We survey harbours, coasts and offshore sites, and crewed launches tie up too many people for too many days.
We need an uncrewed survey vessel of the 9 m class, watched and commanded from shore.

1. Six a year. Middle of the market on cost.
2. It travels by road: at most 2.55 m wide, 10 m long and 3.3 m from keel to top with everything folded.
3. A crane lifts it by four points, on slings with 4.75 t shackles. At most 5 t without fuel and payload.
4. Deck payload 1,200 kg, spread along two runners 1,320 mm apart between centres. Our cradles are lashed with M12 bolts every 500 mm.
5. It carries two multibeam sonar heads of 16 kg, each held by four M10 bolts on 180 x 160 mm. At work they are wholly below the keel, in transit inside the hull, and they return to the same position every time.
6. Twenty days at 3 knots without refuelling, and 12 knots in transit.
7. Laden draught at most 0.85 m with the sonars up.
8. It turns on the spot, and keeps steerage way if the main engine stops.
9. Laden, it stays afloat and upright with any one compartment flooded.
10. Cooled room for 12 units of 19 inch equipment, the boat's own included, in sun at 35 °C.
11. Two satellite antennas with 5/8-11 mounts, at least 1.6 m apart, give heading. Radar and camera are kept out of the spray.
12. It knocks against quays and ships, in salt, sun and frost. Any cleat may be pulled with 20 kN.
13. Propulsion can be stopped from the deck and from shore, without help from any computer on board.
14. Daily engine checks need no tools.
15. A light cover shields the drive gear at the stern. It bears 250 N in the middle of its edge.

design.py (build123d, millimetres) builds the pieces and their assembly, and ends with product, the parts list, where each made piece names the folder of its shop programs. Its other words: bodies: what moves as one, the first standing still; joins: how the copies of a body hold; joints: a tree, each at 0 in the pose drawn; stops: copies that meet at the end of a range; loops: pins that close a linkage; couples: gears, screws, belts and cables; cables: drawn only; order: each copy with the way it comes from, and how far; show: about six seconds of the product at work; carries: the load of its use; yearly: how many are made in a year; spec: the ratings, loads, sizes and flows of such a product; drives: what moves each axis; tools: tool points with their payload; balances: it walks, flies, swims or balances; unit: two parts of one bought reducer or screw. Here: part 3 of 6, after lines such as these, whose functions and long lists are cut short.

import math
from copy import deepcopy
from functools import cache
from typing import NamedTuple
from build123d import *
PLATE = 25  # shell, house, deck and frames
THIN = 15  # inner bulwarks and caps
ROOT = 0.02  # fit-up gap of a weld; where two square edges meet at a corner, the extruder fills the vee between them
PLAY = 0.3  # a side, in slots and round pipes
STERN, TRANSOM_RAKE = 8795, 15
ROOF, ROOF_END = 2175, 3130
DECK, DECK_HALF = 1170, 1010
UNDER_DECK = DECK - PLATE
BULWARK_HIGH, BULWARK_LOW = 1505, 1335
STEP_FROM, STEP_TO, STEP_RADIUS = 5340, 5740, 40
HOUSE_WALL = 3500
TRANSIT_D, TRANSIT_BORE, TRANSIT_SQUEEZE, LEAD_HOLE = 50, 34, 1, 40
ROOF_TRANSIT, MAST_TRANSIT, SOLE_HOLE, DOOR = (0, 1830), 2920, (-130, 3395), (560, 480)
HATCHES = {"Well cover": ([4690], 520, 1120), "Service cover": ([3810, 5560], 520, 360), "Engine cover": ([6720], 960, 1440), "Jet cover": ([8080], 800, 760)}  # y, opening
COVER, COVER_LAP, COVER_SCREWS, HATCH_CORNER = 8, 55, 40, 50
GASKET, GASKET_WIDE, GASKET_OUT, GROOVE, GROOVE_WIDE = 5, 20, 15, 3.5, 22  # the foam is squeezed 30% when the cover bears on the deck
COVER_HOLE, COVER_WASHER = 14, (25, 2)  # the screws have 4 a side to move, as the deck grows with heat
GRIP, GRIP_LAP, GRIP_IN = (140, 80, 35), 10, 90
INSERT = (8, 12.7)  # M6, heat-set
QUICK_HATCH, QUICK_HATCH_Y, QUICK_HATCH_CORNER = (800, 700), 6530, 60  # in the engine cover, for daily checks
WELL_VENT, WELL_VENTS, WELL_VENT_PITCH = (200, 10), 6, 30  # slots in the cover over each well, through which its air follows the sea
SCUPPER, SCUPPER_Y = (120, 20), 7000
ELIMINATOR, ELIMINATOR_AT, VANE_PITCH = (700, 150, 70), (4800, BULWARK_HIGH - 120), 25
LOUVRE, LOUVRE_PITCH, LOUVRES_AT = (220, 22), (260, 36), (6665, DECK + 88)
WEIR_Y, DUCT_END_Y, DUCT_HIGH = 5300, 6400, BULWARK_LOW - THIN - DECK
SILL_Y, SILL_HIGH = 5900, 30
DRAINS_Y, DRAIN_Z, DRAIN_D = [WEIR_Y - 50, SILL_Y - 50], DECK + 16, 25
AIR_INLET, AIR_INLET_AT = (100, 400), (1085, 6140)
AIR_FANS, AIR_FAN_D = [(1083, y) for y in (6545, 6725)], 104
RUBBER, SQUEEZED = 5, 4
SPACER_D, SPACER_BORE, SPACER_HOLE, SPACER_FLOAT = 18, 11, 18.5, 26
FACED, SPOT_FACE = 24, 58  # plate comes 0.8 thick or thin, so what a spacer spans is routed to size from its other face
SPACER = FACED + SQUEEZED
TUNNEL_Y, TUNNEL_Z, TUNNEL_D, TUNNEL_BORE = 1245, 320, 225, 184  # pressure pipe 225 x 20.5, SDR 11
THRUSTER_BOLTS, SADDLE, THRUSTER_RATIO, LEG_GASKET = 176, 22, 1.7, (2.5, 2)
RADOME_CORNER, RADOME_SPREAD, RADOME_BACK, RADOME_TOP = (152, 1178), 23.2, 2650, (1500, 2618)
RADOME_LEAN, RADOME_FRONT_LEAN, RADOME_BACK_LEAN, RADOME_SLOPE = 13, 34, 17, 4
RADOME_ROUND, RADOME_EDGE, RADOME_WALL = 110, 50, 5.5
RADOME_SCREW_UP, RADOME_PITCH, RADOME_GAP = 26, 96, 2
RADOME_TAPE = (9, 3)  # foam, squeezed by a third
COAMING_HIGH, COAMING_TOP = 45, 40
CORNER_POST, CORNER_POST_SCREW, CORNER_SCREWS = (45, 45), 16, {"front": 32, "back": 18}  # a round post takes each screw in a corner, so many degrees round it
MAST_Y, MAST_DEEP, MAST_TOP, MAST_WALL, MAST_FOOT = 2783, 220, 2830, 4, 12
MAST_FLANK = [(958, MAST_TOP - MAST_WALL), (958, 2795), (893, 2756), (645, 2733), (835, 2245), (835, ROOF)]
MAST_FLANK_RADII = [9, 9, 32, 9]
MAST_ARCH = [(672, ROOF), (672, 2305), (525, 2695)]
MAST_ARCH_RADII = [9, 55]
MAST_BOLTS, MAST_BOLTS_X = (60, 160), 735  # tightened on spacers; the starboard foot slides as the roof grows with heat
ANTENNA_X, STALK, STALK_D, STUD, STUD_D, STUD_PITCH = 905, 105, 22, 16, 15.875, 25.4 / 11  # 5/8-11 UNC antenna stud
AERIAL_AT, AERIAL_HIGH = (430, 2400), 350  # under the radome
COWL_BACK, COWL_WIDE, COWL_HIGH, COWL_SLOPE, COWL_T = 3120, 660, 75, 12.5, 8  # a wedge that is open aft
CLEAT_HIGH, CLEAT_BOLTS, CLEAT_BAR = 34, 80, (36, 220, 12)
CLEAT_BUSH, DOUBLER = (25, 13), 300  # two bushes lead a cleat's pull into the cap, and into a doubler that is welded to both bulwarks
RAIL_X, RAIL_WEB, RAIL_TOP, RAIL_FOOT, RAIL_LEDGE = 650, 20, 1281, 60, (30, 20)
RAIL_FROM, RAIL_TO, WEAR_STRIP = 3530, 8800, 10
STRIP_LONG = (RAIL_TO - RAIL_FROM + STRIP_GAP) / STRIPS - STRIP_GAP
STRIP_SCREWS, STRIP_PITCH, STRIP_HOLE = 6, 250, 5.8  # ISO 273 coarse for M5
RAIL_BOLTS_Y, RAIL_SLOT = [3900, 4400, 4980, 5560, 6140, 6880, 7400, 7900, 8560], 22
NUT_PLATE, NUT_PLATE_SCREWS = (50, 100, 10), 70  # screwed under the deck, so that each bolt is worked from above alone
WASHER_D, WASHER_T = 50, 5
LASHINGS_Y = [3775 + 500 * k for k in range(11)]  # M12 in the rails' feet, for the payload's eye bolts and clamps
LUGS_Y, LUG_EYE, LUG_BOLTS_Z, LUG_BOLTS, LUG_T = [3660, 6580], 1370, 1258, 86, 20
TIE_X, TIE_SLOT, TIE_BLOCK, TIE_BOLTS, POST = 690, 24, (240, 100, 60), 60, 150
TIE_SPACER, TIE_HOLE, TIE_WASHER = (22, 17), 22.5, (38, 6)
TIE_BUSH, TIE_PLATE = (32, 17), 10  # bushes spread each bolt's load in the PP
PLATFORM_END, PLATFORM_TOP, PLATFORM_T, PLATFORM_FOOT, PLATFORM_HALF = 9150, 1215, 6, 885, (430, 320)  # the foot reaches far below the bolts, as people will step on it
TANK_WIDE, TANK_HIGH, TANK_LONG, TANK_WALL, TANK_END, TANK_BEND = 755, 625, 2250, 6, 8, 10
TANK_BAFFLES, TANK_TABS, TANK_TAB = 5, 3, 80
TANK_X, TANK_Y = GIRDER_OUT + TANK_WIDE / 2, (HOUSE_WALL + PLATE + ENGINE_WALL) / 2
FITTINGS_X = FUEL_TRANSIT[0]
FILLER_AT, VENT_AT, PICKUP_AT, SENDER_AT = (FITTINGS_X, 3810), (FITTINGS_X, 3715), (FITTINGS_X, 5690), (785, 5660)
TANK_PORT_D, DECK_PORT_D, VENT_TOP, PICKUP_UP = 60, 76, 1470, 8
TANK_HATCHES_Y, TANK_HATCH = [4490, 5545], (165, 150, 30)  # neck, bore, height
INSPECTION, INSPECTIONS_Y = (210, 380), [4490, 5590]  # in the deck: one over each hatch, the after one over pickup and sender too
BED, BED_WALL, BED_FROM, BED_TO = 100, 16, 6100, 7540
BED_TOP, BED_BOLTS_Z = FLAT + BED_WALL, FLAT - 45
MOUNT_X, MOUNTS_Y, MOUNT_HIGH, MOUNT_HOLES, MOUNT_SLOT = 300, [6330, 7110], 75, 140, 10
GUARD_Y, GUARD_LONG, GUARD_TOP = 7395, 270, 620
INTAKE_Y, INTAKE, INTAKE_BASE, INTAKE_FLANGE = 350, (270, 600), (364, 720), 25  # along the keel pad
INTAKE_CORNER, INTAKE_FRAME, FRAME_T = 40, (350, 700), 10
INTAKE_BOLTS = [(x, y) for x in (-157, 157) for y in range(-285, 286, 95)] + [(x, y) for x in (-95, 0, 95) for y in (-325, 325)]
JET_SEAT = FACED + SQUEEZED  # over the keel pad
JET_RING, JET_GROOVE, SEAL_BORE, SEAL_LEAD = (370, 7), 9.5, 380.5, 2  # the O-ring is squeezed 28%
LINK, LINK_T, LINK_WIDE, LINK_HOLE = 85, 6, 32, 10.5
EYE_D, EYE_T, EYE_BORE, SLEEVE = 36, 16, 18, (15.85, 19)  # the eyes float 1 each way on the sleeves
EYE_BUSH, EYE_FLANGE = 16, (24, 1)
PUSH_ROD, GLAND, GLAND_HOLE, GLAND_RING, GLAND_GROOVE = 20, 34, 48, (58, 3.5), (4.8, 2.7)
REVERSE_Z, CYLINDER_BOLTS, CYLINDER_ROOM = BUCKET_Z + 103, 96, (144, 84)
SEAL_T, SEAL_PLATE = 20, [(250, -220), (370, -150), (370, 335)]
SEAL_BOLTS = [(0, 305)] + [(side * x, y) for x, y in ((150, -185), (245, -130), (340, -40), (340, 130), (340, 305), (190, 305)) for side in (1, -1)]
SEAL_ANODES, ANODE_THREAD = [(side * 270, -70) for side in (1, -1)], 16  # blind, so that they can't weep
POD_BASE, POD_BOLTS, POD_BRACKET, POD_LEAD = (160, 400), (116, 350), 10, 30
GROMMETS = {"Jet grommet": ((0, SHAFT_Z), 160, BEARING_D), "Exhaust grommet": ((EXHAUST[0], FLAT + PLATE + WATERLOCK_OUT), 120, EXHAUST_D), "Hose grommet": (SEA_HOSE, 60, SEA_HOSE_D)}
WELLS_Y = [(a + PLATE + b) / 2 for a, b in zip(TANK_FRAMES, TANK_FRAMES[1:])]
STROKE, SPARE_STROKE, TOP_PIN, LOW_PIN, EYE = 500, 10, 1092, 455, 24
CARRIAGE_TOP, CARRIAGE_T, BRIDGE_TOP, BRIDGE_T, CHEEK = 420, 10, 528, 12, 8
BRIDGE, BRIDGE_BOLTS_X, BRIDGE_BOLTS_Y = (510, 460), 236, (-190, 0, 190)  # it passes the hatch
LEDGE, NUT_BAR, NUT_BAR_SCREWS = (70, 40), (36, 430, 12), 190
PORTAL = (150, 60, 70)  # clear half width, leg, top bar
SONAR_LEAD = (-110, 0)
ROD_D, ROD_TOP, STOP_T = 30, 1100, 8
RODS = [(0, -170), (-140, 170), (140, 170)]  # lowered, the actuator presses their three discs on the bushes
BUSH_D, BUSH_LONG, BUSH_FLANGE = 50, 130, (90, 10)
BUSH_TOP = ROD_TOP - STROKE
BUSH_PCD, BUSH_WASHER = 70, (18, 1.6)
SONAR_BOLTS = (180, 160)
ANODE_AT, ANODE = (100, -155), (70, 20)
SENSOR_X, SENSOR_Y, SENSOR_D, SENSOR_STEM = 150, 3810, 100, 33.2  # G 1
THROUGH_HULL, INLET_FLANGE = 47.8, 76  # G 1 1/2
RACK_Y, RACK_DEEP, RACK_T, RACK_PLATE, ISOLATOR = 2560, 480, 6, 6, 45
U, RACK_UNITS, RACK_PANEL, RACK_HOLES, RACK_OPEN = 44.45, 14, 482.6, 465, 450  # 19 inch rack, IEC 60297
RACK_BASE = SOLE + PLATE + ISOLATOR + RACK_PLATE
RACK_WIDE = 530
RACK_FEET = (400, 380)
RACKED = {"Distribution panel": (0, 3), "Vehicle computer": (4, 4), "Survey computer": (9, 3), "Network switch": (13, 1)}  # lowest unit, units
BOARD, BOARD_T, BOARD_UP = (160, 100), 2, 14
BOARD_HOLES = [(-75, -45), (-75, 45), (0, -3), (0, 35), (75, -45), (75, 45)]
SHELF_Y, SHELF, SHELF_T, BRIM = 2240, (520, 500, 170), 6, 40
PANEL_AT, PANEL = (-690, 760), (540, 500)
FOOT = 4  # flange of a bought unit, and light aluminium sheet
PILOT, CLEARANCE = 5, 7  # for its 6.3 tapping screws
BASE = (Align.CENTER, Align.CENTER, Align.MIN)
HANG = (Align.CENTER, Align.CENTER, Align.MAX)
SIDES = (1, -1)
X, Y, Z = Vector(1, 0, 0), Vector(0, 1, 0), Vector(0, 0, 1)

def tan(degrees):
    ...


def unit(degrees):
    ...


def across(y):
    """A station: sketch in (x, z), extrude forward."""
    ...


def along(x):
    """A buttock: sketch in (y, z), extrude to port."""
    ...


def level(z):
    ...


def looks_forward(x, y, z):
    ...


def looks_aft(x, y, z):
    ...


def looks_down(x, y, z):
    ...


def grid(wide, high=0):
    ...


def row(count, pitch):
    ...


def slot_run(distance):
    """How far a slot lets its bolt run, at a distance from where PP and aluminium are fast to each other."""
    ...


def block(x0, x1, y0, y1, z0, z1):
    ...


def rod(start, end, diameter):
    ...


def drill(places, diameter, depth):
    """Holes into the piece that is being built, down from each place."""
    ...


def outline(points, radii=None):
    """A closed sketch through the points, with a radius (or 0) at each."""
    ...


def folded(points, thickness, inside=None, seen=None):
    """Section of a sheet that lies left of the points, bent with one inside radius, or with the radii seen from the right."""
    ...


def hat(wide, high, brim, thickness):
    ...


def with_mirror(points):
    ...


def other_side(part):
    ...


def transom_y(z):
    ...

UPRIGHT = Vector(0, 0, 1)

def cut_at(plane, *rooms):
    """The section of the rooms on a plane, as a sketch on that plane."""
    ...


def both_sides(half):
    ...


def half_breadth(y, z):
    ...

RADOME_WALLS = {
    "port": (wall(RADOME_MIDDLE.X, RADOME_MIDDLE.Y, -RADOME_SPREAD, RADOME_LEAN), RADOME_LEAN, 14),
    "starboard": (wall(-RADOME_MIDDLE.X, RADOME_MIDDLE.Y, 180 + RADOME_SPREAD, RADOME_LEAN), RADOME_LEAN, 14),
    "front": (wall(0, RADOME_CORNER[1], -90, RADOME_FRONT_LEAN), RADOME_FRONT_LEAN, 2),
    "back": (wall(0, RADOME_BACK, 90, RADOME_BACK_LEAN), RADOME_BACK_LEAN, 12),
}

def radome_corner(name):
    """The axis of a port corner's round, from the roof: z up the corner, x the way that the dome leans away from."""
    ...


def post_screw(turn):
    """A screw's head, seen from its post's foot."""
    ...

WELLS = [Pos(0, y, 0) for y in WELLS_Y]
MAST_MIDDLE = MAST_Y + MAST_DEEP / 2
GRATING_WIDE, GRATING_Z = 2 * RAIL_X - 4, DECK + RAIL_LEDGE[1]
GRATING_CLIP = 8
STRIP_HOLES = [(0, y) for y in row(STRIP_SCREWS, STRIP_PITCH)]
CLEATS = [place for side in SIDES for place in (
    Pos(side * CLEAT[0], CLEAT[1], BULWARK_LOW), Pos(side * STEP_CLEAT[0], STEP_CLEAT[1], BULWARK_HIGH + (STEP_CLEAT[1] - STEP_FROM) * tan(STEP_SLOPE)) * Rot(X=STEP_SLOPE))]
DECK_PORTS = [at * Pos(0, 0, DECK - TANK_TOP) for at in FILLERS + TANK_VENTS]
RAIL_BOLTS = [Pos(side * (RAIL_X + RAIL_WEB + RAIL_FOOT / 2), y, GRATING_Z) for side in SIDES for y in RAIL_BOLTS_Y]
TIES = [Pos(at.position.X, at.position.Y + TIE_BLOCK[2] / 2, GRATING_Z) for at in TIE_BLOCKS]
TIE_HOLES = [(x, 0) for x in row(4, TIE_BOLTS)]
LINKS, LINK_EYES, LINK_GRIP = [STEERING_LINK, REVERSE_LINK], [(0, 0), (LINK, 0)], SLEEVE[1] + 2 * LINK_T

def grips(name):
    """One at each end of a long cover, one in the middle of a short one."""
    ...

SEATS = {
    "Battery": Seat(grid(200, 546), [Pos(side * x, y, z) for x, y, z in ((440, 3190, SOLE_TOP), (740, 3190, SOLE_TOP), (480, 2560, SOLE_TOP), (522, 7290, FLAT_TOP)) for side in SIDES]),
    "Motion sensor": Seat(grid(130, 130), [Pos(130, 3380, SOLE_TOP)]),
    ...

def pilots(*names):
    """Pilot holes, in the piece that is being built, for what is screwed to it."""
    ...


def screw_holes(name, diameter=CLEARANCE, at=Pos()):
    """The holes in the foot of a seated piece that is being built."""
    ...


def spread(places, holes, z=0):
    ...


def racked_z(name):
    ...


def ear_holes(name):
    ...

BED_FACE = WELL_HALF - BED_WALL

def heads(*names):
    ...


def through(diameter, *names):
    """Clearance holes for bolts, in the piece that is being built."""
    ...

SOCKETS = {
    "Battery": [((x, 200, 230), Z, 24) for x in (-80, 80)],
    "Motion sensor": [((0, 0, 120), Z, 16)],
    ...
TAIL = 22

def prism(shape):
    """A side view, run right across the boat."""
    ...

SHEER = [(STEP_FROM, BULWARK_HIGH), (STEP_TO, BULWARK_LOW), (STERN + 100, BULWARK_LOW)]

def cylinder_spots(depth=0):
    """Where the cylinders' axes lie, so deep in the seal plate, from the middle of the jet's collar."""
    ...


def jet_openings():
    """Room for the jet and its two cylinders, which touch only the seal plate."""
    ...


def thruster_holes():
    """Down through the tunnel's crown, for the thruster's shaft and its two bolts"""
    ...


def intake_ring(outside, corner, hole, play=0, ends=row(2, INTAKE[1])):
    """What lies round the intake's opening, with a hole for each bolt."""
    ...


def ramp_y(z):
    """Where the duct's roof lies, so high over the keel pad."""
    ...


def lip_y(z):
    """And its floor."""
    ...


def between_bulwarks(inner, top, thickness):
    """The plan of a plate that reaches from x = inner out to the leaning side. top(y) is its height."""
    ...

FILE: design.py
def make_deck():
    plan = both_sides(between_bulwarks(0, lambda y: DECK, PLATE))
    with BuildPart() as deck:
        with BuildSketch(level(UNDER_DECK)):
            add(plan)
            for ys, wide, long in HATCHES.values():
                with Locations(*[(0, y) for y in ys]):
                    RectangleRounded(wide, long, HATCH_CORNER, mode=Mode.SUBTRACT)
            with Locations(*AIR_FANS):
                Circle(AIR_FAN_D / 2, mode=Mode.SUBTRACT)
            with Locations(*with_mirror([AIR_INLET_AT])):
                RectangleRounded(*AIR_INLET, 20, mode=Mode.SUBTRACT)
            with Locations(*with_mirror([(FITTINGS_X, y) for y in INSPECTIONS_Y])):
                RectangleRounded(*INSPECTION, 30, mode=Mode.SUBTRACT)
        extrude(amount=PLATE)
        drill(DECK_PORTS, DECK_PORT_D, PLATE)
        pilots("Inspection plate", "Nut plate", "Air fan", "Damper", "Gooseneck", *HATCHES)
        through(SPACER_HOLE, "Rail")
        through(TIE_HOLE, "Tie")
    return deck.part


def sheer_z(y):
    return BULWARK_HIGH + (BULWARK_LOW - BULWARK_HIGH) * min(1, max(0, (y - STEP_FROM) / (STEP_TO - STEP_FROM)))

CAP_VIEW = folded([*SHEER[::-1], (HOUSE_WALL + PLATE, BULWARK_HIGH)], THIN, STEP_RADIUS)


@cache
def make_port_cap():
    bent = prism(CAP_VIEW) & Solid.extrude(between_bulwarks(DECK_HALF, sheer_z, THIN).face(), UPRIGHT * ROOF)
    plate = Solid.thicken(Shell([f for f in bent.faces() if f.normal_at().Z > 0.5]), -THIN)
    with BuildPart() as cap:
        add(plate)
        through(CLEAT_BUSH[0] + PLAY, "Cleat")
    return cap.part


def make_starboard_cap():
    return other_side(make_port_cap())


def doubler(cleat):
    """Under a port cleat, about its own middle plane. It is turned over for starboard"""
    corners = [[(cleat * Pos(0, y, -THIN - down)).position for down in (0, PLATE)] for y in row(5, DOUBLER / 4)]
    edge = [(min(half_breadth(at.Y, at.Z) for at in pair) - ROOT - cleat.position.X, y) for pair, y in zip(corners, row(5, DOUBLER / 4))]
    inner = DECK_HALF + THIN - cleat.position.X
    with BuildPart() as plate:
        with BuildSketch():
            with BuildLine():
                Spline(*edge)
                Polyline(edge[-1], (inner, DOUBLER / 2), (inner, -DOUBLER / 2), edge[0])
            make_face()
            with Locations(*grid(0, CLEAT_BOLTS)):
                Circle((CLEAT_BUSH[0] + PLAY) / 2, mode=Mode.SUBTRACT)
        extrude(amount=PLATE / 2, both=True)
        drill(spread([Pos(0, 0, PLATE / 2)], SEATS["Cleat bar"].holes), PILOT, PLATE)
    return plate.part


def make_stern_doubler():
    return doubler(CLEATS[0])


def make_step_doubler():
    return doubler(CLEATS[1])


def inner_bulwark(louvres):
    y0 = HOUSE_WALL + PLATE
    view = outline([(y0, DECK), (transom_y(DECK), DECK), (transom_y(BULWARK_LOW - 1), BULWARK_LOW - 1), (STEP_TO - 9, BULWARK_LOW - 1), (STEP_FROM - 9, BULWARK_HIGH - 1), (y0, BULWARK_HIGH - 1)])
    with BuildPart() as plate:
        with BuildSketch(along(DECK_HALF)):
            add((view - CAP_VIEW).faces().sort_by(SortBy.AREA)[-1])
            with Locations(ELIMINATOR_AT):
                RectangleRounded(*ELIMINATOR[:2], 10, mode=Mode.SUBTRACT)
            with Locations(*[(y, DRAIN_Z) for y in DRAINS_Y]):
                Circle(DRAIN_D / 2, mode=Mode.SUBTRACT)
            with Locations((SCUPPER_Y, DECK)):
                SlotOverall(SCUPPER[0], 2 * SCUPPER[1], mode=Mode.SUBTRACT)
            if louvres:
                with Locations(LOUVRES_AT), GridLocations(*LOUVRE_PITCH, 2, 3):
                    SlotOverall(*LOUVRE, mode=Mode.SUBTRACT)
        extrude(amount=THIN)
        pilots("Mist eliminator")
    return plate.part


def make_inner_bulwark():
    return inner_bulwark(louvres=False)


def make_vented_bulwark():
    return inner_bulwark(louvres=True)


def duct_plate(y, high=DUCT_HIGH):
    """Stands across the inside of a bulwark, and keeps deck water out of the air duct"""
    edge = [(min(half_breadth(at, z) for at in (y, y + THIN)) - ROOT, z) for z in (DECK, DECK + high)]
    view = outline([(DECK_HALF + THIN, DECK), *edge, (DECK_HALF + THIN, DECK + high)])
    with BuildPart() as plate:
        with BuildSketch(across(y)):
            add(view)
        extrude(amount=-THIN)
    return plate.part


def make_air_weir():
    return duct_plate(WEIR_Y)


def make_air_sill():
    return duct_plate(SILL_Y, SILL_HIGH)


def make_duct_end():
    return duct_plate(DUCT_END_Y)


# ---------------------------------------------------------------- radome and mast
RADOME_LID = Plane((0, *RADOME_TOP), x_dir=X, z_dir=(0, -tan(RADOME_SLOPE), 1))


def radome_body(inset=0, below=0):
    """The radome as one solid; inset gives the forming tool."""
    with BuildPart() as body:
        with Locations((0, RADOME_CORNER[1] - 200, ROOF + RADOME_GAP - below)):
            Box(2000, 2000, 1000, align=(Align.CENTER, Align.MIN, Align.MIN))
        for plane in (*(plane for plane, _, _ in RADOME_WALLS.values()), RADOME_LID):
            split(bisect_by=plane.offset(-inset), keep=Keep.BOTTOM)
        fillet([e for e in body.edges() if abs((e % 0).Z) > 0.5], RADOME_ROUND - inset)
        fillet(body.faces().sort_by(Axis.Z)[-1].edges(), RADOME_EDGE - inset)
    return body.part


def make_radome():
    """Smoked: black from outside, it passes the radar, the aerials and a fifth of the daylight."""
    outside, inside = radome_body(), radome_body(RADOME_WALL, 10)
    with BuildPart() as radome:
        add(outside)
        add(inside, mode=Mode.SUBTRACT)
        drill([head * Pos(0, 0, 1) for head in heads("Radome")], 7, RADOME_WALL + 2)  # wide, as the roof grows with heat
    return radome.part


def coaming_place(name):
    plane, lean, _ = RADOME_WALLS[name]
    return plane.location * Rot(X=lean - 90)


def coaming_section(name):
    lean = RADOME_WALLS[name][1]
    foot = RADOME_WALL / unit(lean)[0] + ROOT
    top = foot + COAMING_HIGH * tan(lean)
    return [(foot, 0), (top + COAMING_TOP, 0), (top + COAMING_TOP, COAMING_HIGH), (top, COAMING_HIGH)]


def coaming(name):
    """A bevelled bar on the roof that takes the radome's screws"""
    _, lean, count = RADOME_WALLS[name]
    section = outline(coaming_section(name))
    with BuildPart() as bar:
        with BuildSketch(Plane.YZ):
            add(section)
        extrude(amount=(count - 1) * RADOME_PITCH / 2 + 15, both=True)
        drill([Rot(X=90 - lean) * Pos(x, RADOME_SCREW_UP, -RADOME_WALL) for x in row(count, RADOME_PITCH)], 3.8, 17)
    return bar.part


def make_side_coaming():
    return coaming("port")


def make_front_coaming():
    return coaming("front")


def make_back_coaming():
    return coaming("back")


def corner_lean(name):
    return radome_corner(name).z_dir.get_angle(UPRIGHT)


def post_in_corner(name):
    """Leans with its corner of the radome. It has a pilot hole for either hand"""
    diameter, long = CORNER_POST
    with BuildPart() as post:
        with Locations((0, 0, long)):
            Cylinder(diameter / 2, 2 * long, align=HANG)
        split(bisect_by=Plane((0, 0, 0), z_dir=(tan(corner_lean(name)), 0, 1)))
        drill([post_screw(side * CORNER_SCREWS[name]) * Pos(0, 0, -RADOME_WALL) for side in SIDES], 3.8, 15)
    return post.part


def make_front_post():
    return post_in_corner("front")


def make_back_post():
    return post_in_corner("back")


MAST_INSIDE = MAST_DEEP - 2 * MAST_WALL


def mast_plate(y, carried):
    """The plate from y aft, with the holes for what it carries."""
    half = [(0, MAST_TOP), (MAST_FLANK[0][0], MAST_TOP), *MAST_FLANK[1:], *MAST_ARCH, (0, MAST_ARCH[-1][1])]
    view = both_sides(outline(half, [0, 0, *MAST_FLANK_RADII, 0, 0, *MAST_ARCH_RADII]))
    with BuildPart() as face:
        with BuildSketch(across(y)):
            add(view)
        extrude(amount=-MAST_WALL)
        pilots(carried)
        drill(SEATS[carried].places, 12, MAST_WALL)  # for its lead
    return face.part


def make_mast_face():
    return mast_plate(MAST_Y, "Lookout camera")


def make_mast_back():
    return mast_plate(MAST_Y + MAST_DEEP - MAST_WALL, "Light base")


def strip(section, wide):
    """A bent strip, from its section in (x, z)."""
    with BuildPart() as bent:
        with BuildSketch(across(0)):
            add(section)
        extrude(amount=wide / 2, both=True)
    return bent.part


def make_mast_flank():
    return strip(folded(MAST_FLANK[::-1], MAST_WALL, seen=MAST_FLANK_RADII[::-1]), MAST_INSIDE)


def make_mast_arch():
    return strip(folded(with_mirror(MAST_ARCH)[::-1], MAST_WALL, seen=MAST_ARCH_RADII + MAST_ARCH_RADII[::-1]), MAST_INSIDE)


def make_mast_top():
    with BuildPart() as top:
        with BuildSketch(level(MAST_TOP)):
            Rectangle(2 * MAST_FLANK[0][0], MAST_INSIDE)
            with Locations(*grid(2 * ANTENNA_X)):
                Circle(STUD / 2 + PLAY, mode=Mode.SUBTRACT)
        extrude(amount=-MAST_WALL)
    return top.part


def make_mast_foot():
    inner, outer = MAST_ARCH[0][0] + MAST_WALL, MAST_FLANK[-1][0] - MAST_WALL
    with BuildPart() as foot:
        with BuildSketch(level(ROOF)):
            with Locations(((inner + outer) / 2, 0)):
                Rectangle(outer - inner, MAST_INSIDE)
            with Locations((MAST_BOLTS_X, 0)):
                SlotCenterToCenter(2 * (MAST_TRANSIT - MAST_MIDDLE), LEAD_HOLE, rotation=90, mode=Mode.SUBTRACT)
        extrude(amount=MAST_FOOT)
        drill(spread([Pos(MAST_BOLTS_X, 0, ROOF + MAST_FOOT)], grid(*MAST_BOLTS)), 10, MAST_FOOT)  # M10
    return foot.part


STALK_BORE, SPIGOT, RELIEF = 9.5, 8, (12.5, 4)  # the bore passes the 8.5 FME plug on the antenna's lead


def make_antenna_stalk():
    with BuildPart() as stalk:
        with BuildSketch(Plane.XZ):
            with BuildLine():
                Polyline((STALK_BORE / 2, -SPIGOT), (STUD / 2 - 1, -SPIGOT), (STUD / 2, 1 - SPIGOT), (STUD / 2, 0), (STALK_D / 2, 0), (STALK_D / 2, STALK),
                         (RELIEF[0] / 2, STALK), (RELIEF[0] / 2, STALK + RELIEF[1]), (STUD_D / 2, STALK + RELIEF[1]), (STUD_D / 2, STALK + STUD + 2.5),
                         (STUD_D / 2 - 1.5, STALK + STUD + RELIEF[1]), (STALK_BORE / 2, STALK + STUD + RELIEF[1]), close=True)
            make_face()
        revolve(axis=Axis.Z)
    return stalk.part


COWL_LONG = (COWL_HIGH - COWL_T * unit(COWL_SLOPE)[0]) / tan(COWL_SLOPE)
COWL_AT = Pos(0, COWL_BACK - COWL_LONG, ROOF)
COWL_CHEEKS = [COWL_AT * Pos(x, 0, 0) for x in row(2, COWL_WIDE - COWL_T)]


def make_air_cowl():
    """The wedge's top, from its front edge on the roof."""
    with BuildPart() as top:
        with BuildSketch(Plane(Rot(X=COWL_SLOPE))):
            Rectangle(COWL_WIDE, COWL_LONG / unit(COWL_SLOPE)[0], align=(Align.CENTER, Align.MIN))
        extrude(amount=COWL_T)
    return top.part


def make_cowl_cheek():
    with BuildPart() as cheek:
        with BuildSketch(Plane.YZ):
            Polygon((0, 0), (COWL_LONG, 0), (COWL_LONG, COWL_LONG * tan(COWL_SLOPE)), align=None)
        extrude(amount=COWL_T / 2, both=True)
    return cheek.part


def make_radar_shelf():
    wide, long, high = SHELF
    section = hat(wide, high, BRIM * SHELF_T / FOOT, SHELF_T)
    with BuildPart() as shelf:
        with BuildSketch(across(0)):
            add(section)
        extrude(amount=long / 2, both=True)
        screw_holes("Radar shelf")
        drill(spread([Pos(0, 0, SHELF[2])], SEATS["Radar"].holes), 6, SHELF_T)  # M6
    return shelf.part


# ---------------------------------------------------------------- deck gear
RAIL_OUT = RAIL_X + RAIL_WEB
RAIL_SECTION = [(RAIL_X - RAIL_LEDGE[0], DECK), (RAIL_OUT + RAIL_FOOT, DECK), (RAIL_OUT + RAIL_FOOT, GRATING_Z), (RAIL_OUT, GRATING_Z),
                (RAIL_OUT, RAIL_TOP), (RAIL_X, RAIL_TOP), (RAIL_X, GRATING_Z), (RAIL_X - RAIL_LEDGE[0], GRATING_Z)]


def rail_slots(side=1):
    """The middle, travel and width of each slot."""
    return [(at.position, slot_run(at.position.Y - TIES[0].position.Y), wide) for bolts, wide in ((RAIL_BOLTS, RAIL_SLOT), (TIES[2:], TIE_SLOT)) for at in bolts if at.position.X * side > 0]


@cache
def make_port_rail():
    section = outline(RAIL_SECTION)
    with BuildPart() as rail:
        with BuildSketch(across(RAIL_TO)):
            add(section)
        extrude(amount=RAIL_TO - RAIL_FROM)
        with BuildSketch(level(GRATING_Z)):
            for at, run, wide in rail_slots():
                with Locations((at.X, at.Y)):
                    SlotCenterToCenter(run, wide, rotation=90)
        extrude(amount=-RAIL_LEDGE[1], mode=Mode.SUBTRACT)
        drill(TIES[:1], TIE_HOLE, RAIL_LEDGE[1])
        through(17, "Lifting lug")
        drill(heads("Grating", "Engine grating"), 8, GRATING_CLIP + RAIL_LEDGE[1])  # M8
        drill(heads("Wear strip"), 5, WEAR_STRIP + 14)  # M5
        drill([Pos(RAIL_OUT + RAIL_FOOT / 2, y, GRATING_Z) for y in LASHINGS_Y], 12, RAIL_LEDGE[1])  # M12
    return rail.part


def make_starboard_rail():
    return other_side(make_port_rail())


def make_wear_strip():
    with BuildPart() as bar:
        Box(RAIL_WEB, STRIP_LONG, WEAR_STRIP, align=BASE)
        with Locations(*spread([Pos()], STRIP_HOLES, WEAR_STRIP)):
            CounterSinkHole(STRIP_HOLE / 2, 5.6, WEAR_STRIP, 90)
    return bar.part


def disc(diameter, thickness, hole=11):
    with BuildPart() as round_:
        with BuildSketch():
            Circle(diameter / 2)
            Circle(hole / 2, mode=Mode.SUBTRACT)
        extrude(amount=thickness)
    return round_.part


def make_lifting_lug():
    view = outline(with_mirror([(80, LUG_BOLTS_Z - 32), (80, LUG_EYE - 30), (40, LUG_EYE + 40)]), [10, 20, 16, 16, 20, 10])
    with BuildPart() as lug:
        with BuildSketch(along(RAIL_OUT)):
            add(view)
            with Locations((0, LUG_EYE)):
                Circle(16, mode=Mode.SUBTRACT)  # for the pin of a 4.75 t shackle
            with Locations(*[(y, LUG_BOLTS_Z) for y in row(2, LUG_BOLTS)]):
                Circle(8.5, mode=Mode.SUBTRACT)
        extrude(amount=LUG_T)
    return lug.part


def make_rail_washer():
    return disc(WASHER_D, WASHER_T)


def make_rail_spacer():
    return disc(SPACER_D, GRATING_Z - UNDER_DECK, SPACER_BORE)


def make_nut_plate():
    with BuildPart() as plate:
        with BuildSketch():
            RectangleRounded(*NUT_PLATE[:2], 8)
        extrude(amount=NUT_PLATE[2])
        drill([Pos(0, 0, NUT_PLATE[2])], 10, NUT_PLATE[2])  # M10
        screw_holes("Nut plate")
    return plate.part


def make_tie_spacer():
    return disc(TIE_SPACER[0], GRATING_Z - UNDER_DECK, TIE_SPACER[1])


def make_tie_washer():
    return disc(*TIE_WASHER, TIE_SPACER[1])


def make_tie_block():
    """Its face against the plate is z = 0, and y is up."""
    with BuildPart() as bar:
        Box(*TIE_BLOCK, align=BASE)
        drill(spread([Pos(0, 0, TIE_BLOCK[2])], TIE_HOLES), 17, TIE_BLOCK[2])
        drill([looks_aft(0, TIE_BLOCK[1] / 2, TIE_BLOCK[2] / 2)], 16, 42)  # M16
    return bar.part


def make_tie_plate():
    """Backs a tie block on the house wall's forward face."""
    with BuildPart() as plate:
        with BuildSketch():
            RectangleRounded(*TIE_BLOCK[:2], 10)
            with Locations(*TIE_HOLES):
                Circle(TIE_BUSH[1] / 2, mode=Mode.SUBTRACT)
        extrude(amount=TIE_PLATE)
    return plate.part


def make_tie_bush():
    return disc(TIE_BUSH[0], PLATE, TIE_BUSH[1])


def make_cleat_bar():
    """Under the doubler"""
    with BuildPart() as bar:
        with BuildSketch():
            SlotOverall(CLEAT_BAR[1], CLEAT_BAR[0], rotation=90)
        extrude(amount=CLEAT_BAR[2])
        drill(spread([Pos(0, 0, CLEAT_BAR[2])], grid(0, CLEAT_BOLTS)), 12, CLEAT_BAR[2])  # M12
        screw_holes("Cleat bar")
    return bar.part


def make_cleat_bush():
    return disc(CLEAT_BUSH[0], THIN + PLATE, CLEAT_BUSH[1])


PLATFORM_VIEW = [(PLATFORM_END, PLATFORM_TOP), (transom_y(PLATFORM_TOP), PLATFORM_TOP), (transom_y(PLATFORM_FOOT), PLATFORM_FOOT)]


def make_platform():
    section = folded(PLATFORM_VIEW, PLATFORM_T, 1.5 * PLATFORM_T)
    plan = outline(with_mirror([(PLATFORM_HALF[0], STERN - 200), (PLATFORM_HALF[0], STERN), (PLATFORM_HALF[1], PLATFORM_END)]), [0, 0, 20, 20])
    with BuildPart() as platform:
        with BuildSketch(Plane.YZ):
            add(section)
        extrude(amount=PLATFORM_HALF[0], both=True)
        extrude(plan, ROOF, UPRIGHT, mode=Mode.INTERSECT)
        through(11, "Platform")
    return platform.part


def make_platform_gusset():
    under, shift = PLATFORM_TOP - PLATFORM_T, PLATFORM_T / unit(TRANSOM_RAKE)[0]
    heel, snipe = PLATFORM_FOOT + 10, under - 14
    view = outline([(transom_y(heel) + shift, heel), (transom_y(heel) + 30, heel), (PLATFORM_END - 20, under - 20), (PLATFORM_END - 20, under),
                    (transom_y(under) + shift + 14, under), (transom_y(snipe) + shift, snipe)])
    with BuildPart() as gusset:
        with BuildSketch(Plane.YZ):
            add(view)
        extrude(amount=PLATFORM_T / 2, both=True)
    return gusset.part


def band(name, width):
    """A band round a hatch, between its opening and its screws"""
    _, wide, long = HATCHES[name]
    with BuildSketch() as shape:
        for out, mode in ((GASKET_OUT + width / 2, Mode.ADD), (GASKET_OUT - width / 2, Mode.SUBTRACT)):
            RectangleRounded(wide + 2 * out, long + 2 * out, HATCH_CORNER + out, mode=mode)
    return shape.sketch


def cover(name):
    _, wide, long = HATCHES[name]
    groove = band(name, GROOVE_WIDE)
    with BuildPart() as plate:
        with BuildSketch():
            RectangleRounded(wide + 2 * COVER_LAP, long + 2 * COVER_LAP, COVER_LAP - COVER_SCREWS)
        extrude(amount=COVER)
        extrude(groove, GROOVE, mode=Mode.SUBTRACT)
        screw_holes(name, COVER_HOLE)
        with BuildSketch():
            with Locations(*grips(name)):
                RectangleRounded(*(size + 2 * PLAY for size in GRIP[:2]), 15)
        extrude(amount=COVER, mode=Mode.SUBTRACT)
    return plate.part


def gasket(name):
    """As thick as it is cut: the deck squeezes it into its groove."""
    shape = band(name, GASKET_WIDE)
    with BuildPart() as foam:
        with BuildSketch(level(GROOVE)):
            add(shape)
        extrude(amount=-GASKET)
    return foam.part


def make_well_cover():
    plate = cover("Well cover")
    with BuildPart() as lid:
        add(plate)
        with BuildSketch():
            with Locations(*[(0, y - HATCHES["Well cover"][0][0]) for y in WELLS_Y]), GridLocations(0, WELL_VENT_PITCH, 1, WELL_VENTS):
                SlotOverall(*WELL_VENT)
        extrude(amount=COVER, mode=Mode.SUBTRACT)
    return lid.part


def make_service_cover():
    return cover("Service cover")


def make_engine_cover():
    plate = cover("Engine cover")
    with BuildPart() as lid:
        add(plate)
        with BuildSketch():
            with Locations((0, QUICK_HATCH_Y - HATCHES["Engine cover"][0][0])):
                RectangleRounded(*QUICK_HATCH, QUICK_HATCH_CORNER)
        extrude(amount=COVER, mode=Mode.SUBTRACT)
    return lid.part


def make_jet_cover():
    return cover("Jet cover")


def make_well_gasket():
    return gasket("Well cover")


def make_service_gasket():
    return gasket("Service cover")


def make_engine_gasket():
    return gasket("Engine cover")


def make_jet_gasket():
    return gasket("Jet cover")


# ---------------------------------------------------------------- tanks, 1,000 litres each
TANK_SIDE = TANK_HIGH - TANK_WALL
BAFFLES, TABS = row(TANK_BAFFLES, TANK_LONG / (TANK_BAFFLES + 1)), row(TANK_TABS, 220)


def make_tank_body():
    half = TANK_WIDE / 2
    return strip(folded([(-half, TANK_SIDE), (-half, 0), (half, 0), (half, TANK_SIDE)], TANK_WALL, TANK_BEND), TANK_LONG)


def tank_plate(baffle):
    with BuildPart() as plate:
        with BuildSketch(across(0)):
            with Locations((0, TANK_WALL)):
                Rectangle(TANK_WIDE - 2 * TANK_WALL, TANK_SIDE - TANK_WALL, align=(Align.CENTER, Align.MIN))
            if baffle:
                chamfer(vertices(), 60)
                with Locations((0, TANK_HIGH / 2)):
                    with GridLocations(300, 0, 2, 1):
                        Circle(70, mode=Mode.SUBTRACT)
                with Locations(*[(x, TANK_SIDE) for x in TABS]):
                    Rectangle(TANK_TAB, 2 * TANK_WALL)  # welded into the lid's slots from above
            else:
                fillet(vertices().group_by(Axis.Y)[0], TANK_BEND + 1)
        extrude(amount=(TANK_WALL if baffle else TANK_END) / 2, both=True)
    return plate.part


def make_tank_end():
    return tank_plate(baffle=False)


def make_tank_baffle():
    return tank_plate(baffle=True)


def make_tank_lid():
    """About its middle. It is turned over for the starboard tank."""
    with BuildPart() as lid:
        with BuildSketch():
            Rectangle(TANK_WIDE - TANK_WALL, TANK_LONG)
            with Locations(*[(x, y) for x in TABS for y in BAFFLES]):
                Rectangle(TANK_TAB + 2, TANK_WALL + 2, mode=Mode.SUBTRACT)
            with Locations((-TANK_X, -TANK_Y)):
                with Locations(FILLER_AT, VENT_AT, PICKUP_AT, SENDER_AT):
                    Circle(TANK_PORT_D / 2 + PLAY, mode=Mode.SUBTRACT)
                with Locations(*[(FITTINGS_X, y) for y in TANK_HATCHES_Y]):
                    Circle(TANK_HATCH[0] / 2 + PLAY, mode=Mode.SUBTRACT)
        extrude(amount=TANK_WALL / 2, both=True)
    return lid.part


# ---------------------------------------------------------------- engine room
@cache
def make_port_bed():
    """An angle that lies on the girder and on the floors, and hangs down inside the girder."""
    x, z = BED_FACE, BED_TOP
    section = outline([(x, z), (x + BED, z), (x + BED, z - BED_WALL), (x + BED_WALL, z - BED_WALL), (x + BED_WALL, z - BED), (x, z - BED)])
    with BuildPart() as bed:
        with BuildSketch(across(BED_TO)):
            add(section)
        extrude(amount=BED_TO - BED_FROM)
        through(11, "Bed")
        drill(heads("Mount"), 10, 5 + BED_WALL)  # M10
        drill(heads("Shaft guard"), 8, FOOT + BED_WALL)  # M8
    return bed.part


def make_starboard_bed():
    return other_side(make_port_bed())


def make_shaft_guard():
    section = hat(2 * MOUNT_X - BRIM - 10, GUARD_TOP - BED_TOP, BRIM + 5, FOOT)
    with BuildPart() as guard:
        with BuildSketch(across(GUARD_Y).shift_origin((0, GUARD_Y, BED_TOP))):
            add(section)
        extrude(amount=GUARD_LONG / 2, both=True)
        drill(heads("Shaft guard"), 9, FOOT)
    return guard.part


def make_service_panel():
    place = SEATS["Service panel"].places[0].inverse()
    with BuildPart() as panel:
        with BuildSketch():
            RectangleRounded(*PANEL, 10)
        extrude(amount=FOOT)
        screw_holes("Service panel")
        for name in ("Fuel filter", "Fuel valve"):
            drill(spread([place * at for at in SEATS[name].places], SEATS[name].holes), CLEARANCE, FOOT)
    return panel.part


def seal_outline():
    return outline(with_mirror(SEAL_PLATE), [30] * 2 * len(SEAL_PLATE))


def make_seal_plate():
    """About the middle of the jet's collar. The jet's O-ring runs in its bore, and the cylinders' O-rings on its inner face."""
    shape = seal_outline()
    with BuildPart() as plate:
        extrude(shape, SEAL_T, UPRIGHT)
        drill([Pos(0, 0, SEAL_T)], SEAL_BORE, SEAL_T)
        chamfer(plate.edges().group_by(Axis.Z)[0].sort_by(SortBy.LENGTH)[-1], SEAL_LEAD)
        drill(spread([Pos(0, 0, SEAL_T)], cylinder_spots(SEAL_T / 2)), GLAND_HOLE, SEAL_T)
        drill(spread([Pos(0, 0, SEAL_T)], SEAL_BOLTS) + spread([Pos(*spot, SEAL_T) for spot in cylinder_spots()], grid(0, CYLINDER_BOLTS)), 11, SEAL_T)
        drill(spread([Pos(0, 0, SEAL_T)], SEAL_ANODES), 10, ANODE_THREAD)  # M10
    return plate.part


def make_intake_frame():
    """Lies in the keel pad, and takes the heads of the jet's bolts."""
    shape = intake_ring(INTAKE_FRAME, INTAKE_CORNER, 11, PLAY)
    with BuildPart() as frame:
        extrude(shape, -FRAME_T)
        with Locations(*INTAKE_BOLTS):
            CounterSinkHole(5.5, 11.2, FRAME_T, 90)
    return frame.part


def make_intake_spacer():
    return disc(SPACER_D, PLATE - FRAME_T + JET_SEAT, SPACER_BORE)


def make_spacer():
    return disc(SPACER_D, SPACER, SPACER_BORE)


def make_bed_spacer():
    return disc(SPACER_D, PLATE, SPACER_BORE)


def rubber(shape):
    """As thick as it is cut."""
    with BuildPart() as sheet:
        extrude(shape, RUBBER, UPRIGHT)
    return sheet.part


def make_intake_gasket():
    return rubber(intake_ring(INTAKE_BASE, 20, SPACER_HOLE, ends=(ramp_y(FACED), lip_y(JET_SEAT))))


def make_transom_gasket():
    shape, holes = seal_outline(), jet_openings()
    with BuildSketch() as face:
        add(shape)
        add(holes, mode=Mode.SUBTRACT)
        with Locations(*SEAL_BOLTS):
            Circle(SPACER_HOLE / 2, mode=Mode.SUBTRACT)
    return rubber(face.sketch)


def pod_base(hole):
    with BuildSketch() as face:
        RectangleRounded(*POD_BASE, 18)
        with Locations(*grid(*POD_BOLTS)):
            Circle(hole / 2, mode=Mode.SUBTRACT)
    return face.sketch


def make_pod_gasket():
    return rubber(pod_base(SPACER_HOLE) - Circle(POD_LEAD / 2))


def make_sounder_gasket():
    return disc(SENSOR_D, RUBBER, SENSOR_STEM + 2 * PLAY)


def make_inlet_gasket():
    return disc(INLET_FLANGE, RUBBER, THROUGH_HULL + 2 * PLAY)


def make_link():
    """Two are bolted tight on a pair of sleeves, which turn in the bushed eyes of push rod and crank."""
    with BuildPart() as link:
        with BuildSketch():
            with Locations((LINK / 2, 0)):
                SlotCenterToCenter(LINK, LINK_WIDE)
            with Locations(*LINK_EYES):
                Circle(LINK_HOLE / 2, mode=Mode.SUBTRACT)
        extrude(amount=LINK_T / 2, both=True)
    return link.part


def make_sleeve():
    with BuildPart() as sleeve:
        Cylinder(SLEEVE[0] / 2, SLEEVE[1])
        chamfer(sleeve.edges().filter_by(GeomType.CIRCLE), 0.3)
        Hole(LINK_HOLE / 2)
    return sleeve.part


# ---------------------------------------------------------------- elevators
def in_well(name):
    """The heads of a fixing, as seen from the first well's middle."""
    return [WELLS[0].inverse() * head for head in heads(name)]


def make_elevator_beam():
    """A portal on the bridge. The actuator hangs between two of them."""
    inner, outer, under = PORTAL[0], PORTAL[0] + PORTAL[1], TOP_PIN - 22
    half = [(inner, under), (inner, BRIDGE_TOP), (outer, BRIDGE_TOP), (outer, under + PORTAL[2])]
    view = outline(with_mirror(half), [25, 0, 0, 40, 40, 0, 0, 25])
    with BuildPart() as portal:
        with BuildSketch(across(EYE / 2)):
            add(view)
        extrude(amount=-CHEEK)
        drill(in_well("Top pin"), 12.5, CHEEK)
    return portal.part

def make_bridge():
    bushes = [Pos(*at, BRIDGE_TOP) for at in RODS]
    with BuildPart() as bridge:
        with BuildSketch(level(BRIDGE_TOP)):
            RectangleRounded(*BRIDGE, 20)
            with Locations((40, 0)):
                RectangleRounded(170, 130, 15, mode=Mode.SUBTRACT)  # the actuator comes up through it
        extrude(amount=-BRIDGE_T)
        drill(in_well("Bridge"), 14, BRIDGE_T)  # wide, for the welded well
        drill([Pos(*SONAR_LEAD, BRIDGE_TOP)], 70, BRIDGE_T)
        drill(bushes, BUSH_D + 2 * PLAY, BRIDGE_T)
        drill(spread(bushes, SEATS["Guide bush"].holes), 6, BRIDGE_T)  # M6
    return bridge.part


def make_nut_bar():
    """Under a ledge. It spreads the pull of the bridge's bolts over the PP."""
    with BuildPart() as bar:
        with BuildSketch():
            RectangleRounded(*NUT_BAR[:2], 6)
        extrude(amount=NUT_BAR[2])
        drill([Pos(0, y, NUT_BAR[2]) for y in BRIDGE_BOLTS_Y], 10, NUT_BAR[2])  # M10
        screw_holes("Nut bar")
    return bar.part


BUSH_UP, BUSH_BORE = BUSH_TOP - BRIDGE_TOP, ROD_D + 0.3


def make_guide_bush():
    with BuildPart() as bush:
        with Locations((0, 0, BUSH_UP)):
            Cylinder(BUSH_D / 2, BUSH_LONG, align=HANG)
            Cylinder(BUSH_BORE / 2, BUSH_LONG, align=HANG, mode=Mode.SUBTRACT)
        chamfer(bush.edges().filter_by(GeomType.CIRCLE), 1)
        with BuildSketch():
            Circle(BUSH_FLANGE[0] / 2)
            Circle(BUSH_D / 2, mode=Mode.SUBTRACT)
        extrude(amount=BUSH_FLANGE[1])
        screw_holes("Guide bush")
    return bush.part


ROD_LONG, ROD_THREAD = ROD_TOP - CARRIAGE_TOP, 30


def make_guide_rod():
    with BuildPart() as bar:
        Cylinder(ROD_D / 2, ROD_LONG, align=BASE)
        chamfer(bar.edges().filter_by(GeomType.CIRCLE), 1)
        drill([looks_down(0, 0, 0), Pos(0, 0, ROD_LONG)], 10, ROD_THREAD)  # M10
    return bar.part


def make_stop_disc():
    return disc(BUSH_D, STOP_T)


def make_carriage():
    with BuildPart() as plate:
        with BuildSketch(level(CARRIAGE_TOP)):
            RectangleRounded(*(2 * reach + 70 for reach in RODS[-1]), 30)
            with Locations(*grid(*SONAR_BOLTS), *RODS):
                Circle(5.5, mode=Mode.SUBTRACT)
            with Locations(SONAR_LEAD):
                Circle(LEAD_HOLE / 2, mode=Mode.SUBTRACT)
        extrude(amount=-CARRIAGE_T)
        drill([Pos(*ANODE_AT, CARRIAGE_TOP)], 10, CARRIAGE_T)  # M10
    return plate.part


def make_carriage_lug():
    view = outline(with_mirror([(45, CARRIAGE_TOP), (18, LOW_PIN + 22)]), [0, 14, 14])
    with BuildPart() as lug:
        with BuildSketch(across(-EYE / 2)):
            add(view)
            with Locations((0, LOW_PIN)):
                Circle(6.25, mode=Mode.SUBTRACT)
        extrude(amount=CHEEK)
    return lug.part


# ---------------------------------------------------------------- rack and controller
RACK_HIGH = RACK_UNITS * U + 20


def make_rack_base():
    with BuildPart() as plate:
        with BuildSketch(level(RACK_BASE)):
            RectangleRounded(RACK_WIDE + 20, RACK_DEEP + 20, 10)
            with Locations(*grid(*RACK_FEET)):
                Circle(5.5, mode=Mode.SUBTRACT)
        extrude(amount=-RACK_PLATE)
    return plate.part


def make_rack_side():
    x, y = RACK_WIDE / 2, RACK_DEEP / 2
    section = folded([(RACK_OPEN / 2, -y), (x, -y), (x, y), (RACK_OPEN / 2, y)], RACK_T, 1.5 * RACK_T)
    ears = [Pos(RACK_HOLES / 2, 0, racked_z(name) + dz) for name in RACKED for dx, dz in ear_holes(name) if dx > 0]
    with BuildPart() as side:
        with BuildSketch(level(RACK_BASE)):
            add(section)
        extrude(amount=RACK_HIGH)
        drill([ear * end for ear in ears for end in (looks_aft(0, y, 0), looks_forward(0, -y, 0))], 6, RACK_T)  # M6
    return side.part


def make_rack_top():
    with BuildPart() as plate:
        with BuildSketch(level(RACK_BASE + RACK_HIGH)):
            RectangleRounded(RACK_WIDE + 20, RACK_DEEP + 20, 10)
            with GridLocations(0, 40, 1, 8):
                SlotOverall(360, 16, mode=Mode.SUBTRACT)
        extrude(amount=FOOT)
    return plate.part


def make_controller_board():
    with BuildPart() as board:
        with BuildSketch():
            Rectangle(*BOARD)
            with Locations(*BOARD_HOLES):
                Circle(1.6, mode=Mode.SUBTRACT)
        extrude(amount=BOARD_T)
    return board.part


# ---------------------------------------------------------------- bought: screws and nuts, all A4 stainless
# Flange, across flats and height, of DIN 6921 bolts and of DIN 6923 nuts
BOLT_HEADS = {10: (22.3, 15, 9.2), 12: (26.6, 16, 11.5), 16: (35, 21, 14.4)}
NUTS = {10: (21.8, 15, 10), 12: (26, 18, 12), 16: (34.5, 24, 16)}


def flanged(d, length=0):
    """A flange bolt, or without a length its nut."""
    flange, flats, high = (BOLT_HEADS if length else NUTS)[d]
    with BuildPart() as piece:
        Cylinder(flange / 2, 0.15 * d, align=BASE)
        with BuildSketch():
            RegularPolygon(flats / 2, 6, major_radius=False)
        extrude(amount=high)
        if length:
            Cylinder(d / 2, length, align=HANG)
        else:
            Hole(d / 2)
    return piece.part


def screw(d, length, head, high, tip=0, sunk=False):
    """A round-headed screw with its hexagon socket; tip is the cone of a tapping screw."""
    rim = [(head / 2, 0), (d / 2, -high)] if sunk else [(head / 2 - high / 4, high), (head / 2, high * 0.6), (head / 2, 0), (d / 2, 0)]
    top = rim[0][1]
    section = outline([(0, top), *rim, (d / 2, (tip or d / 10) - length), (d / 10 if tip else d * 0.4, -length), (0, -length)])
    with BuildPart() as piece:
        with BuildSketch(Plane.XZ):
            add(section)
        revolve(axis=Axis.Z)
        with BuildSketch(level(top)):
            RegularPolygon(d * 0.35, 6, major_radius=False)
        extrude(amount=-high / 2, mode=Mode.SUBTRACT)
    return piece.part


def make_tapping_screw():
    return screw(6.3, 19, 12, 5.2, tip=5)


def make_long_tapping_screw():
    return screw(6.3, 25, 12, 5.2, tip=5)


def make_small_tapping_screw():
    return screw(4.2, 16, 8, 3.5, tip=3.4)


def make_radome_screw():
    return screw(4.8, 19, 9.1, 4, tip=4)


def make_intake_bolt():
    return screw(10, 70, 22.4, 6.2, sunk=True)


def make_strip_screw():
    return screw(5, 20, 11.2, 3.1, sunk=True)


def make_tailpipe_screw():
    return screw(8, 30, 13, 8)


def make_cap_screw():
    return screw(8, 25, 13, 8)


def make_wing_screw():
    with BuildPart() as piece:
        Cylinder(8, 4, align=BASE)
        Cylinder(4, 25, align=HANG)
        with BuildSketch(Plane.YZ):
            with Locations((0, 10)):
                SlotOverall(26, 13)
        extrude(amount=2, both=True)
    return piece.part


def make_guard_screw():
    return screw(8, 16, 13, 8)


def make_cleat_screw():
    return screw(12, 90, 26.9, 7.45, sunk=True)


def make_cover_screw():
    return screw(6, 20, 10, 6)


def make_bush_washer():
    with BuildPart() as washer:
        Cylinder(BUSH_WASHER[0] / 2, BUSH_WASHER[1], align=HANG)
        Hole(3.2)
    return washer.part


def make_cover_washer():
    return disc(*COVER_WASHER, 6.4)


def make_eye_bush():
    with BuildPart() as bush:
        Cylinder(EYE_BORE / 2, EYE_T, align=HANG)
        chamfer(bush.edges().filter_by(GeomType.CIRCLE).sort_by(Axis.Z)[0], 0.5)
        Cylinder(EYE_FLANGE[0] / 2, EYE_FLANGE[1], align=BASE)
        Hole(EYE_BUSH / 2)
    return bush.part


def make_insert():
    with BuildPart() as insert:
        Cylinder(INSERT[0] / 2, INSERT[1], align=HANG)
        Hole(3)
    return insert.part


def make_rack_screw():
    return screw(6, 12, 10, 6)


def make_lid_screw():
    return screw(4, 16, 7, 4)


def make_board_screw():
    return screw(3, 8, 5.6, 2.4)


def make_mount_bolt():
    return flanged(10, 20)


def make_short_bolt():
    return flanged(10, 30)


def make_cylinder_bolt():
    return flanged(10, 40)


def make_bolt():
    return flanged(10, 45)


def make_long_bolt():
    return flanged(10, 50)


def make_bed_bolt():
    return flanged(10, 60)


def make_rail_bolt():
    return flanged(10, 70)


def make_nut():
    return flanged(10)


def make_pin_bolt():
    return flanged(12, 55)


def make_pin_nut():
    return flanged(12)


def make_lug_bolt():
    return flanged(16, 65)


def make_tie_bolt():
    return flanged(16, 80)


def make_block_bolt():
    return flanged(16, 120)


def make_post_bolt():
    return flanged(16, 170)


def make_large_nut():
    return flanged(16)


# ---------------------------------------------------------------- bought: seals, drawn as they are before they are squeezed
def o_ring(bore, cord):
    with BuildPart() as ring_:
        Torus((bore + cord) / 2, cord / 2)
    return ring_.part


def make_jet_ring():
    return o_ring(*JET_RING)


def make_gland_ring():
    return o_ring(*GLAND_RING)


def make_leg_gasket():
    """Between the thruster's leg and the tunnel."""
    with BuildPart() as sheet:
        add(block(-THRUSTER_X + 36, THRUSTER_X - 36, -20, 20, 0, TUNNEL_D))
        add(rod((-TUNNEL_D, 0, 0), (TUNNEL_D, 0, 0), TUNNEL_BORE), mode=Mode.INTERSECT)
        add(rod((-TUNNEL_D, 0, 0), (TUNNEL_D, 0, 0), TUNNEL_BORE - 2 * LEG_GASKET[0]), mode=Mode.SUBTRACT)
        thruster_holes()
    return sheet.part


def rubber_plug(hole, bore):
    with BuildPart() as plug_:
        Cylinder(hole / 2 + 6, 3, align=BASE)
        Cylinder(hole / 2 + TRANSIT_SQUEEZE, PLATE, align=HANG)
        Hole(bore / 2)
    return plug_.part


def make_transit():
    """Its split core, which closes round each cable, is left out"""
    return rubber_plug(TRANSIT_D, TRANSIT_BORE)


def make_deck_grommet():
    return rubber_plug(DECK_PORT_D, TANK_PORT_D - 2 * TRANSIT_SQUEEZE)


def wall_grommet(name):
    _, hole, gripped = GROMMETS[name]
    return rubber_plug(hole, gripped - 2 * TRANSIT_SQUEEZE)


def make_jet_grommet():
    """It passes over the impeller's flange, and grips the thrust bearing's housing."""
    return wall_grommet("Jet grommet")


def make_exhaust_grommet():
    return wall_grommet("Exhaust grommet")


def make_hose_grommet():
    return wall_grommet("Hose grommet")


def make_duct_drain():
    """A duckbill: water runs out through it, and neither water nor air comes in."""
    with BuildPart() as drain:
        Cylinder(DRAIN_D / 2, 26, align=BASE)
        for side in SIDES:
            split(bisect_by=Plane((side * 1.5, 0, 26), z_dir=(side, 0, tan(25))), keep=Keep.BOTTOM)
        Cylinder(DRAIN_D / 2 + 3, 3, align=BASE)
        Cylinder(DRAIN_D / 2 + 0.5, THIN, align=HANG)
        drill([looks_down(0, 0, -THIN)], DRAIN_D - 6, THIN + 3)
        Box(0.5, DRAIN_D - 6, 26, align=BASE, mode=Mode.SUBTRACT)
    return drain.part


def make_radome_tape():
    outer, inner = (cut_at(level(ROOF), radome_body(inset, 10)) for inset in (RADOME_WALL - RADOME_TAPE[0], RADOME_WALL))
    with BuildPart() as tape:
        with BuildSketch(level(ROOF)):
            add(outer)
            add(inner, mode=Mode.SUBTRACT)
        extrude(amount=RADOME_TAPE[1])
    return tape.part


# ---------------------------------------------------------------- bought: units, drawn by their outsides
def tails(name):
    for at, way, diameter in SOCKETS.get(name, ()):
        add(rod(Vector(at) - way * 8, Vector(at) + way * TAIL, diameter))


def flange_of(name, margin=12, least=(0, 0)):
    """The foot of a seated unit that is being built."""
    seat = SEATS[name]
    wide, long = (max(2 * max(abs(hole[k]) for hole in seat.holes) + 2 * margin, least[k]) for k in (0, 1))
    with BuildSketch() as foot:
        RectangleRounded(wide, long, margin - 1)
        with Locations(*seat.holes):
            Circle(CLEARANCE / 2, mode=Mode.SUBTRACT)
    return foot.sketch


def boxed(name, wide, long, high, radius=10):
    foot = flange_of(name, least=(wide, long))
    with BuildPart() as box:
        Box(wide, long, high, align=BASE)
        fillet(box.edges().filter_by(Axis.Z), radius)
        fillet(box.edges().group_by(Axis.Z)[-1], radius / 2)
        extrude(foot, FOOT)
        tails(name)
    return box.part


def canned(name, *steps, bore=0):
    """A round unit on a flange. steps: (diameter, from, to) along its axis."""
    foot = flange_of(name, least=(steps[0][0], steps[0][0]))
    with BuildPart() as can:
        extrude(foot, FOOT)
        for diameter, z0, z1 in steps:
            add(rod((0, 0, z0), (0, 0, z1), diameter))
        tails(name)
        if bore:
            Hole(bore / 2)
    return can.part


def upright(name, diameter, long, z):
    """A round unit that stands before its wall bracket."""
    foot = flange_of(name, least=(diameter, long))
    with BuildPart() as piece:
        extrude(foot, FOOT)
        add(rod((0, -long / 2, z), (0, long / 2, z), diameter))
        fillet(piece.edges().filter_by(GeomType.CIRCLE).filter_by(lambda e: e.radius > diameter / 3), 8)
        Box(diameter / 2, long - 30, z, align=BASE)
        tails(name)
    return piece.part


def make_battery():
    return boxed("Battery", 240, 520, 230)


def make_start_battery():
    return boxed("Start battery", 190, 390, 250)


def make_motion_sensor():
    return canned("Motion sensor", (110, 0, 120))


def make_climate_unit():
    return boxed("Climate unit", 480, 280, 330, 16)


def make_isolator():
    can = canned("Isolator", (66, 0, ISOLATOR))
    with BuildPart() as mount:
        add(can)
        drill([Pos(0, 0, ISOLATOR)], 10, 28)
    return mount.part


def make_contactor_box():
    return boxed("Contactor box", 400, 300, 140)


def make_inverter():
    return boxed("Inverter", 330, 250, 140)


def make_pod_box():
    return boxed("Pod box", 320, 160, 100)


def make_shutdown_box():
    return boxed("Shutdown box", 220, 150, 70)


def make_float_switch():
    return boxed("Float switch", 50, 90, 50, 6)


def make_stop_receiver():
    return boxed("Stop receiver", 160, 130, 60)


def make_stop_aerial():
    """Low, under the camera's view."""
    return canned("Stop aerial", (90, 0, 50))


def make_fuse_block():
    return boxed("Fuse block", 220, 80, 50, 6)


def make_fuel_valve():
    return boxed("Fuel valve", 60, 60, 70, 6)


def make_transponder():
    return boxed("Transponder", 120, 160, 60)


def make_modem():
    return boxed("Modem", 120, 160, 50)


def make_camera():
    """Low, so that the radar's beam passes over it."""
    return canned("Camera", (90, 0, 55), (110, 55, 110), (80, 110, 130))


def make_lookout_camera():
    case = boxed("Lookout camera", 80, 110, 90)
    with BuildPart() as camera:
        add(case)
        for y in row(2, 48):
            add(rod((0, y, 90), (0, y, 96), 40))  # germanium and glass windows
        add(rod((0, 0, -PLATE), (0, 0, 0), 10))
    return camera.part


def make_vhf_aerial():
    return canned("VHF aerial", (44, 0, 50), (16, 50, AERIAL_HIGH))


def make_radio_aerial():
    return canned("Radio aerial", (44, 0, 50), (32, 50, AERIAL_HIGH))


def make_radar():
    foot = flange_of("Radar")
    with BuildPart() as radar:
        Cylinder(235, 225, align=BASE)
        fillet(radar.edges().sort_by(Axis.Z)[-1], 70)
        extrude(foot, FOOT)
        tails("Radar")
    return radar.part


def make_bilge_pump():
    return upright("Bilge pump", 96, 130, 62)


def make_fuel_filter():
    return upright("Fuel filter", 110, 240, 65)


def make_extinguisher():
    return upright("Extinguisher", 160, 400, 90)


def make_strainer():
    return canned("Strainer", (140, 0, 220), (156, 220, 240))


def necks(name, long):
    """The pipes behind the hose tails of the unit that is being built."""
    for at, way, diameter in SOCKETS[name]:
        add(rod(Vector(at) - way * long, at, diameter + 8))


def make_waterlock():
    can = canned("Waterlock", (280, 0, 370))
    with BuildPart() as lock:
        add(can)
        necks("Waterlock", 120)
    return lock.part


def make_gooseneck():
    """It hangs from the deck, and lifts the exhaust to 60 under it."""
    foot = flange_of("Gooseneck")
    with BuildPart() as neck:
        with BuildSketch(Plane.YZ):
            with Locations((58, 222)):
                SlotOverall(440, 112, rotation=90)
            with Locations((-58, 142)):
                SlotOverall(280, 112, rotation=90)
            with Locations((0, 56)):
                Rectangle(116, 112)
        extrude(amount=56, both=True)
        extrude(foot, FOOT)
        necks("Gooseneck", 60)
        tails("Gooseneck")
    return neck.part


def make_seacock():
    body = canned("Seacock", (62, 0, 150), (76, 50, 110), bore=32)
    with BuildPart() as valve:
        add(body)
        Cylinder(THROUGH_HULL / 2, 36, align=BASE, mode=Mode.SUBTRACT)
        add(rod((0, -30, 80), (0, -70, 80), 30))
        add(rounded(block(-40, 40, -160, -65, 40, 120), 8))  # motor and gears
    return valve.part
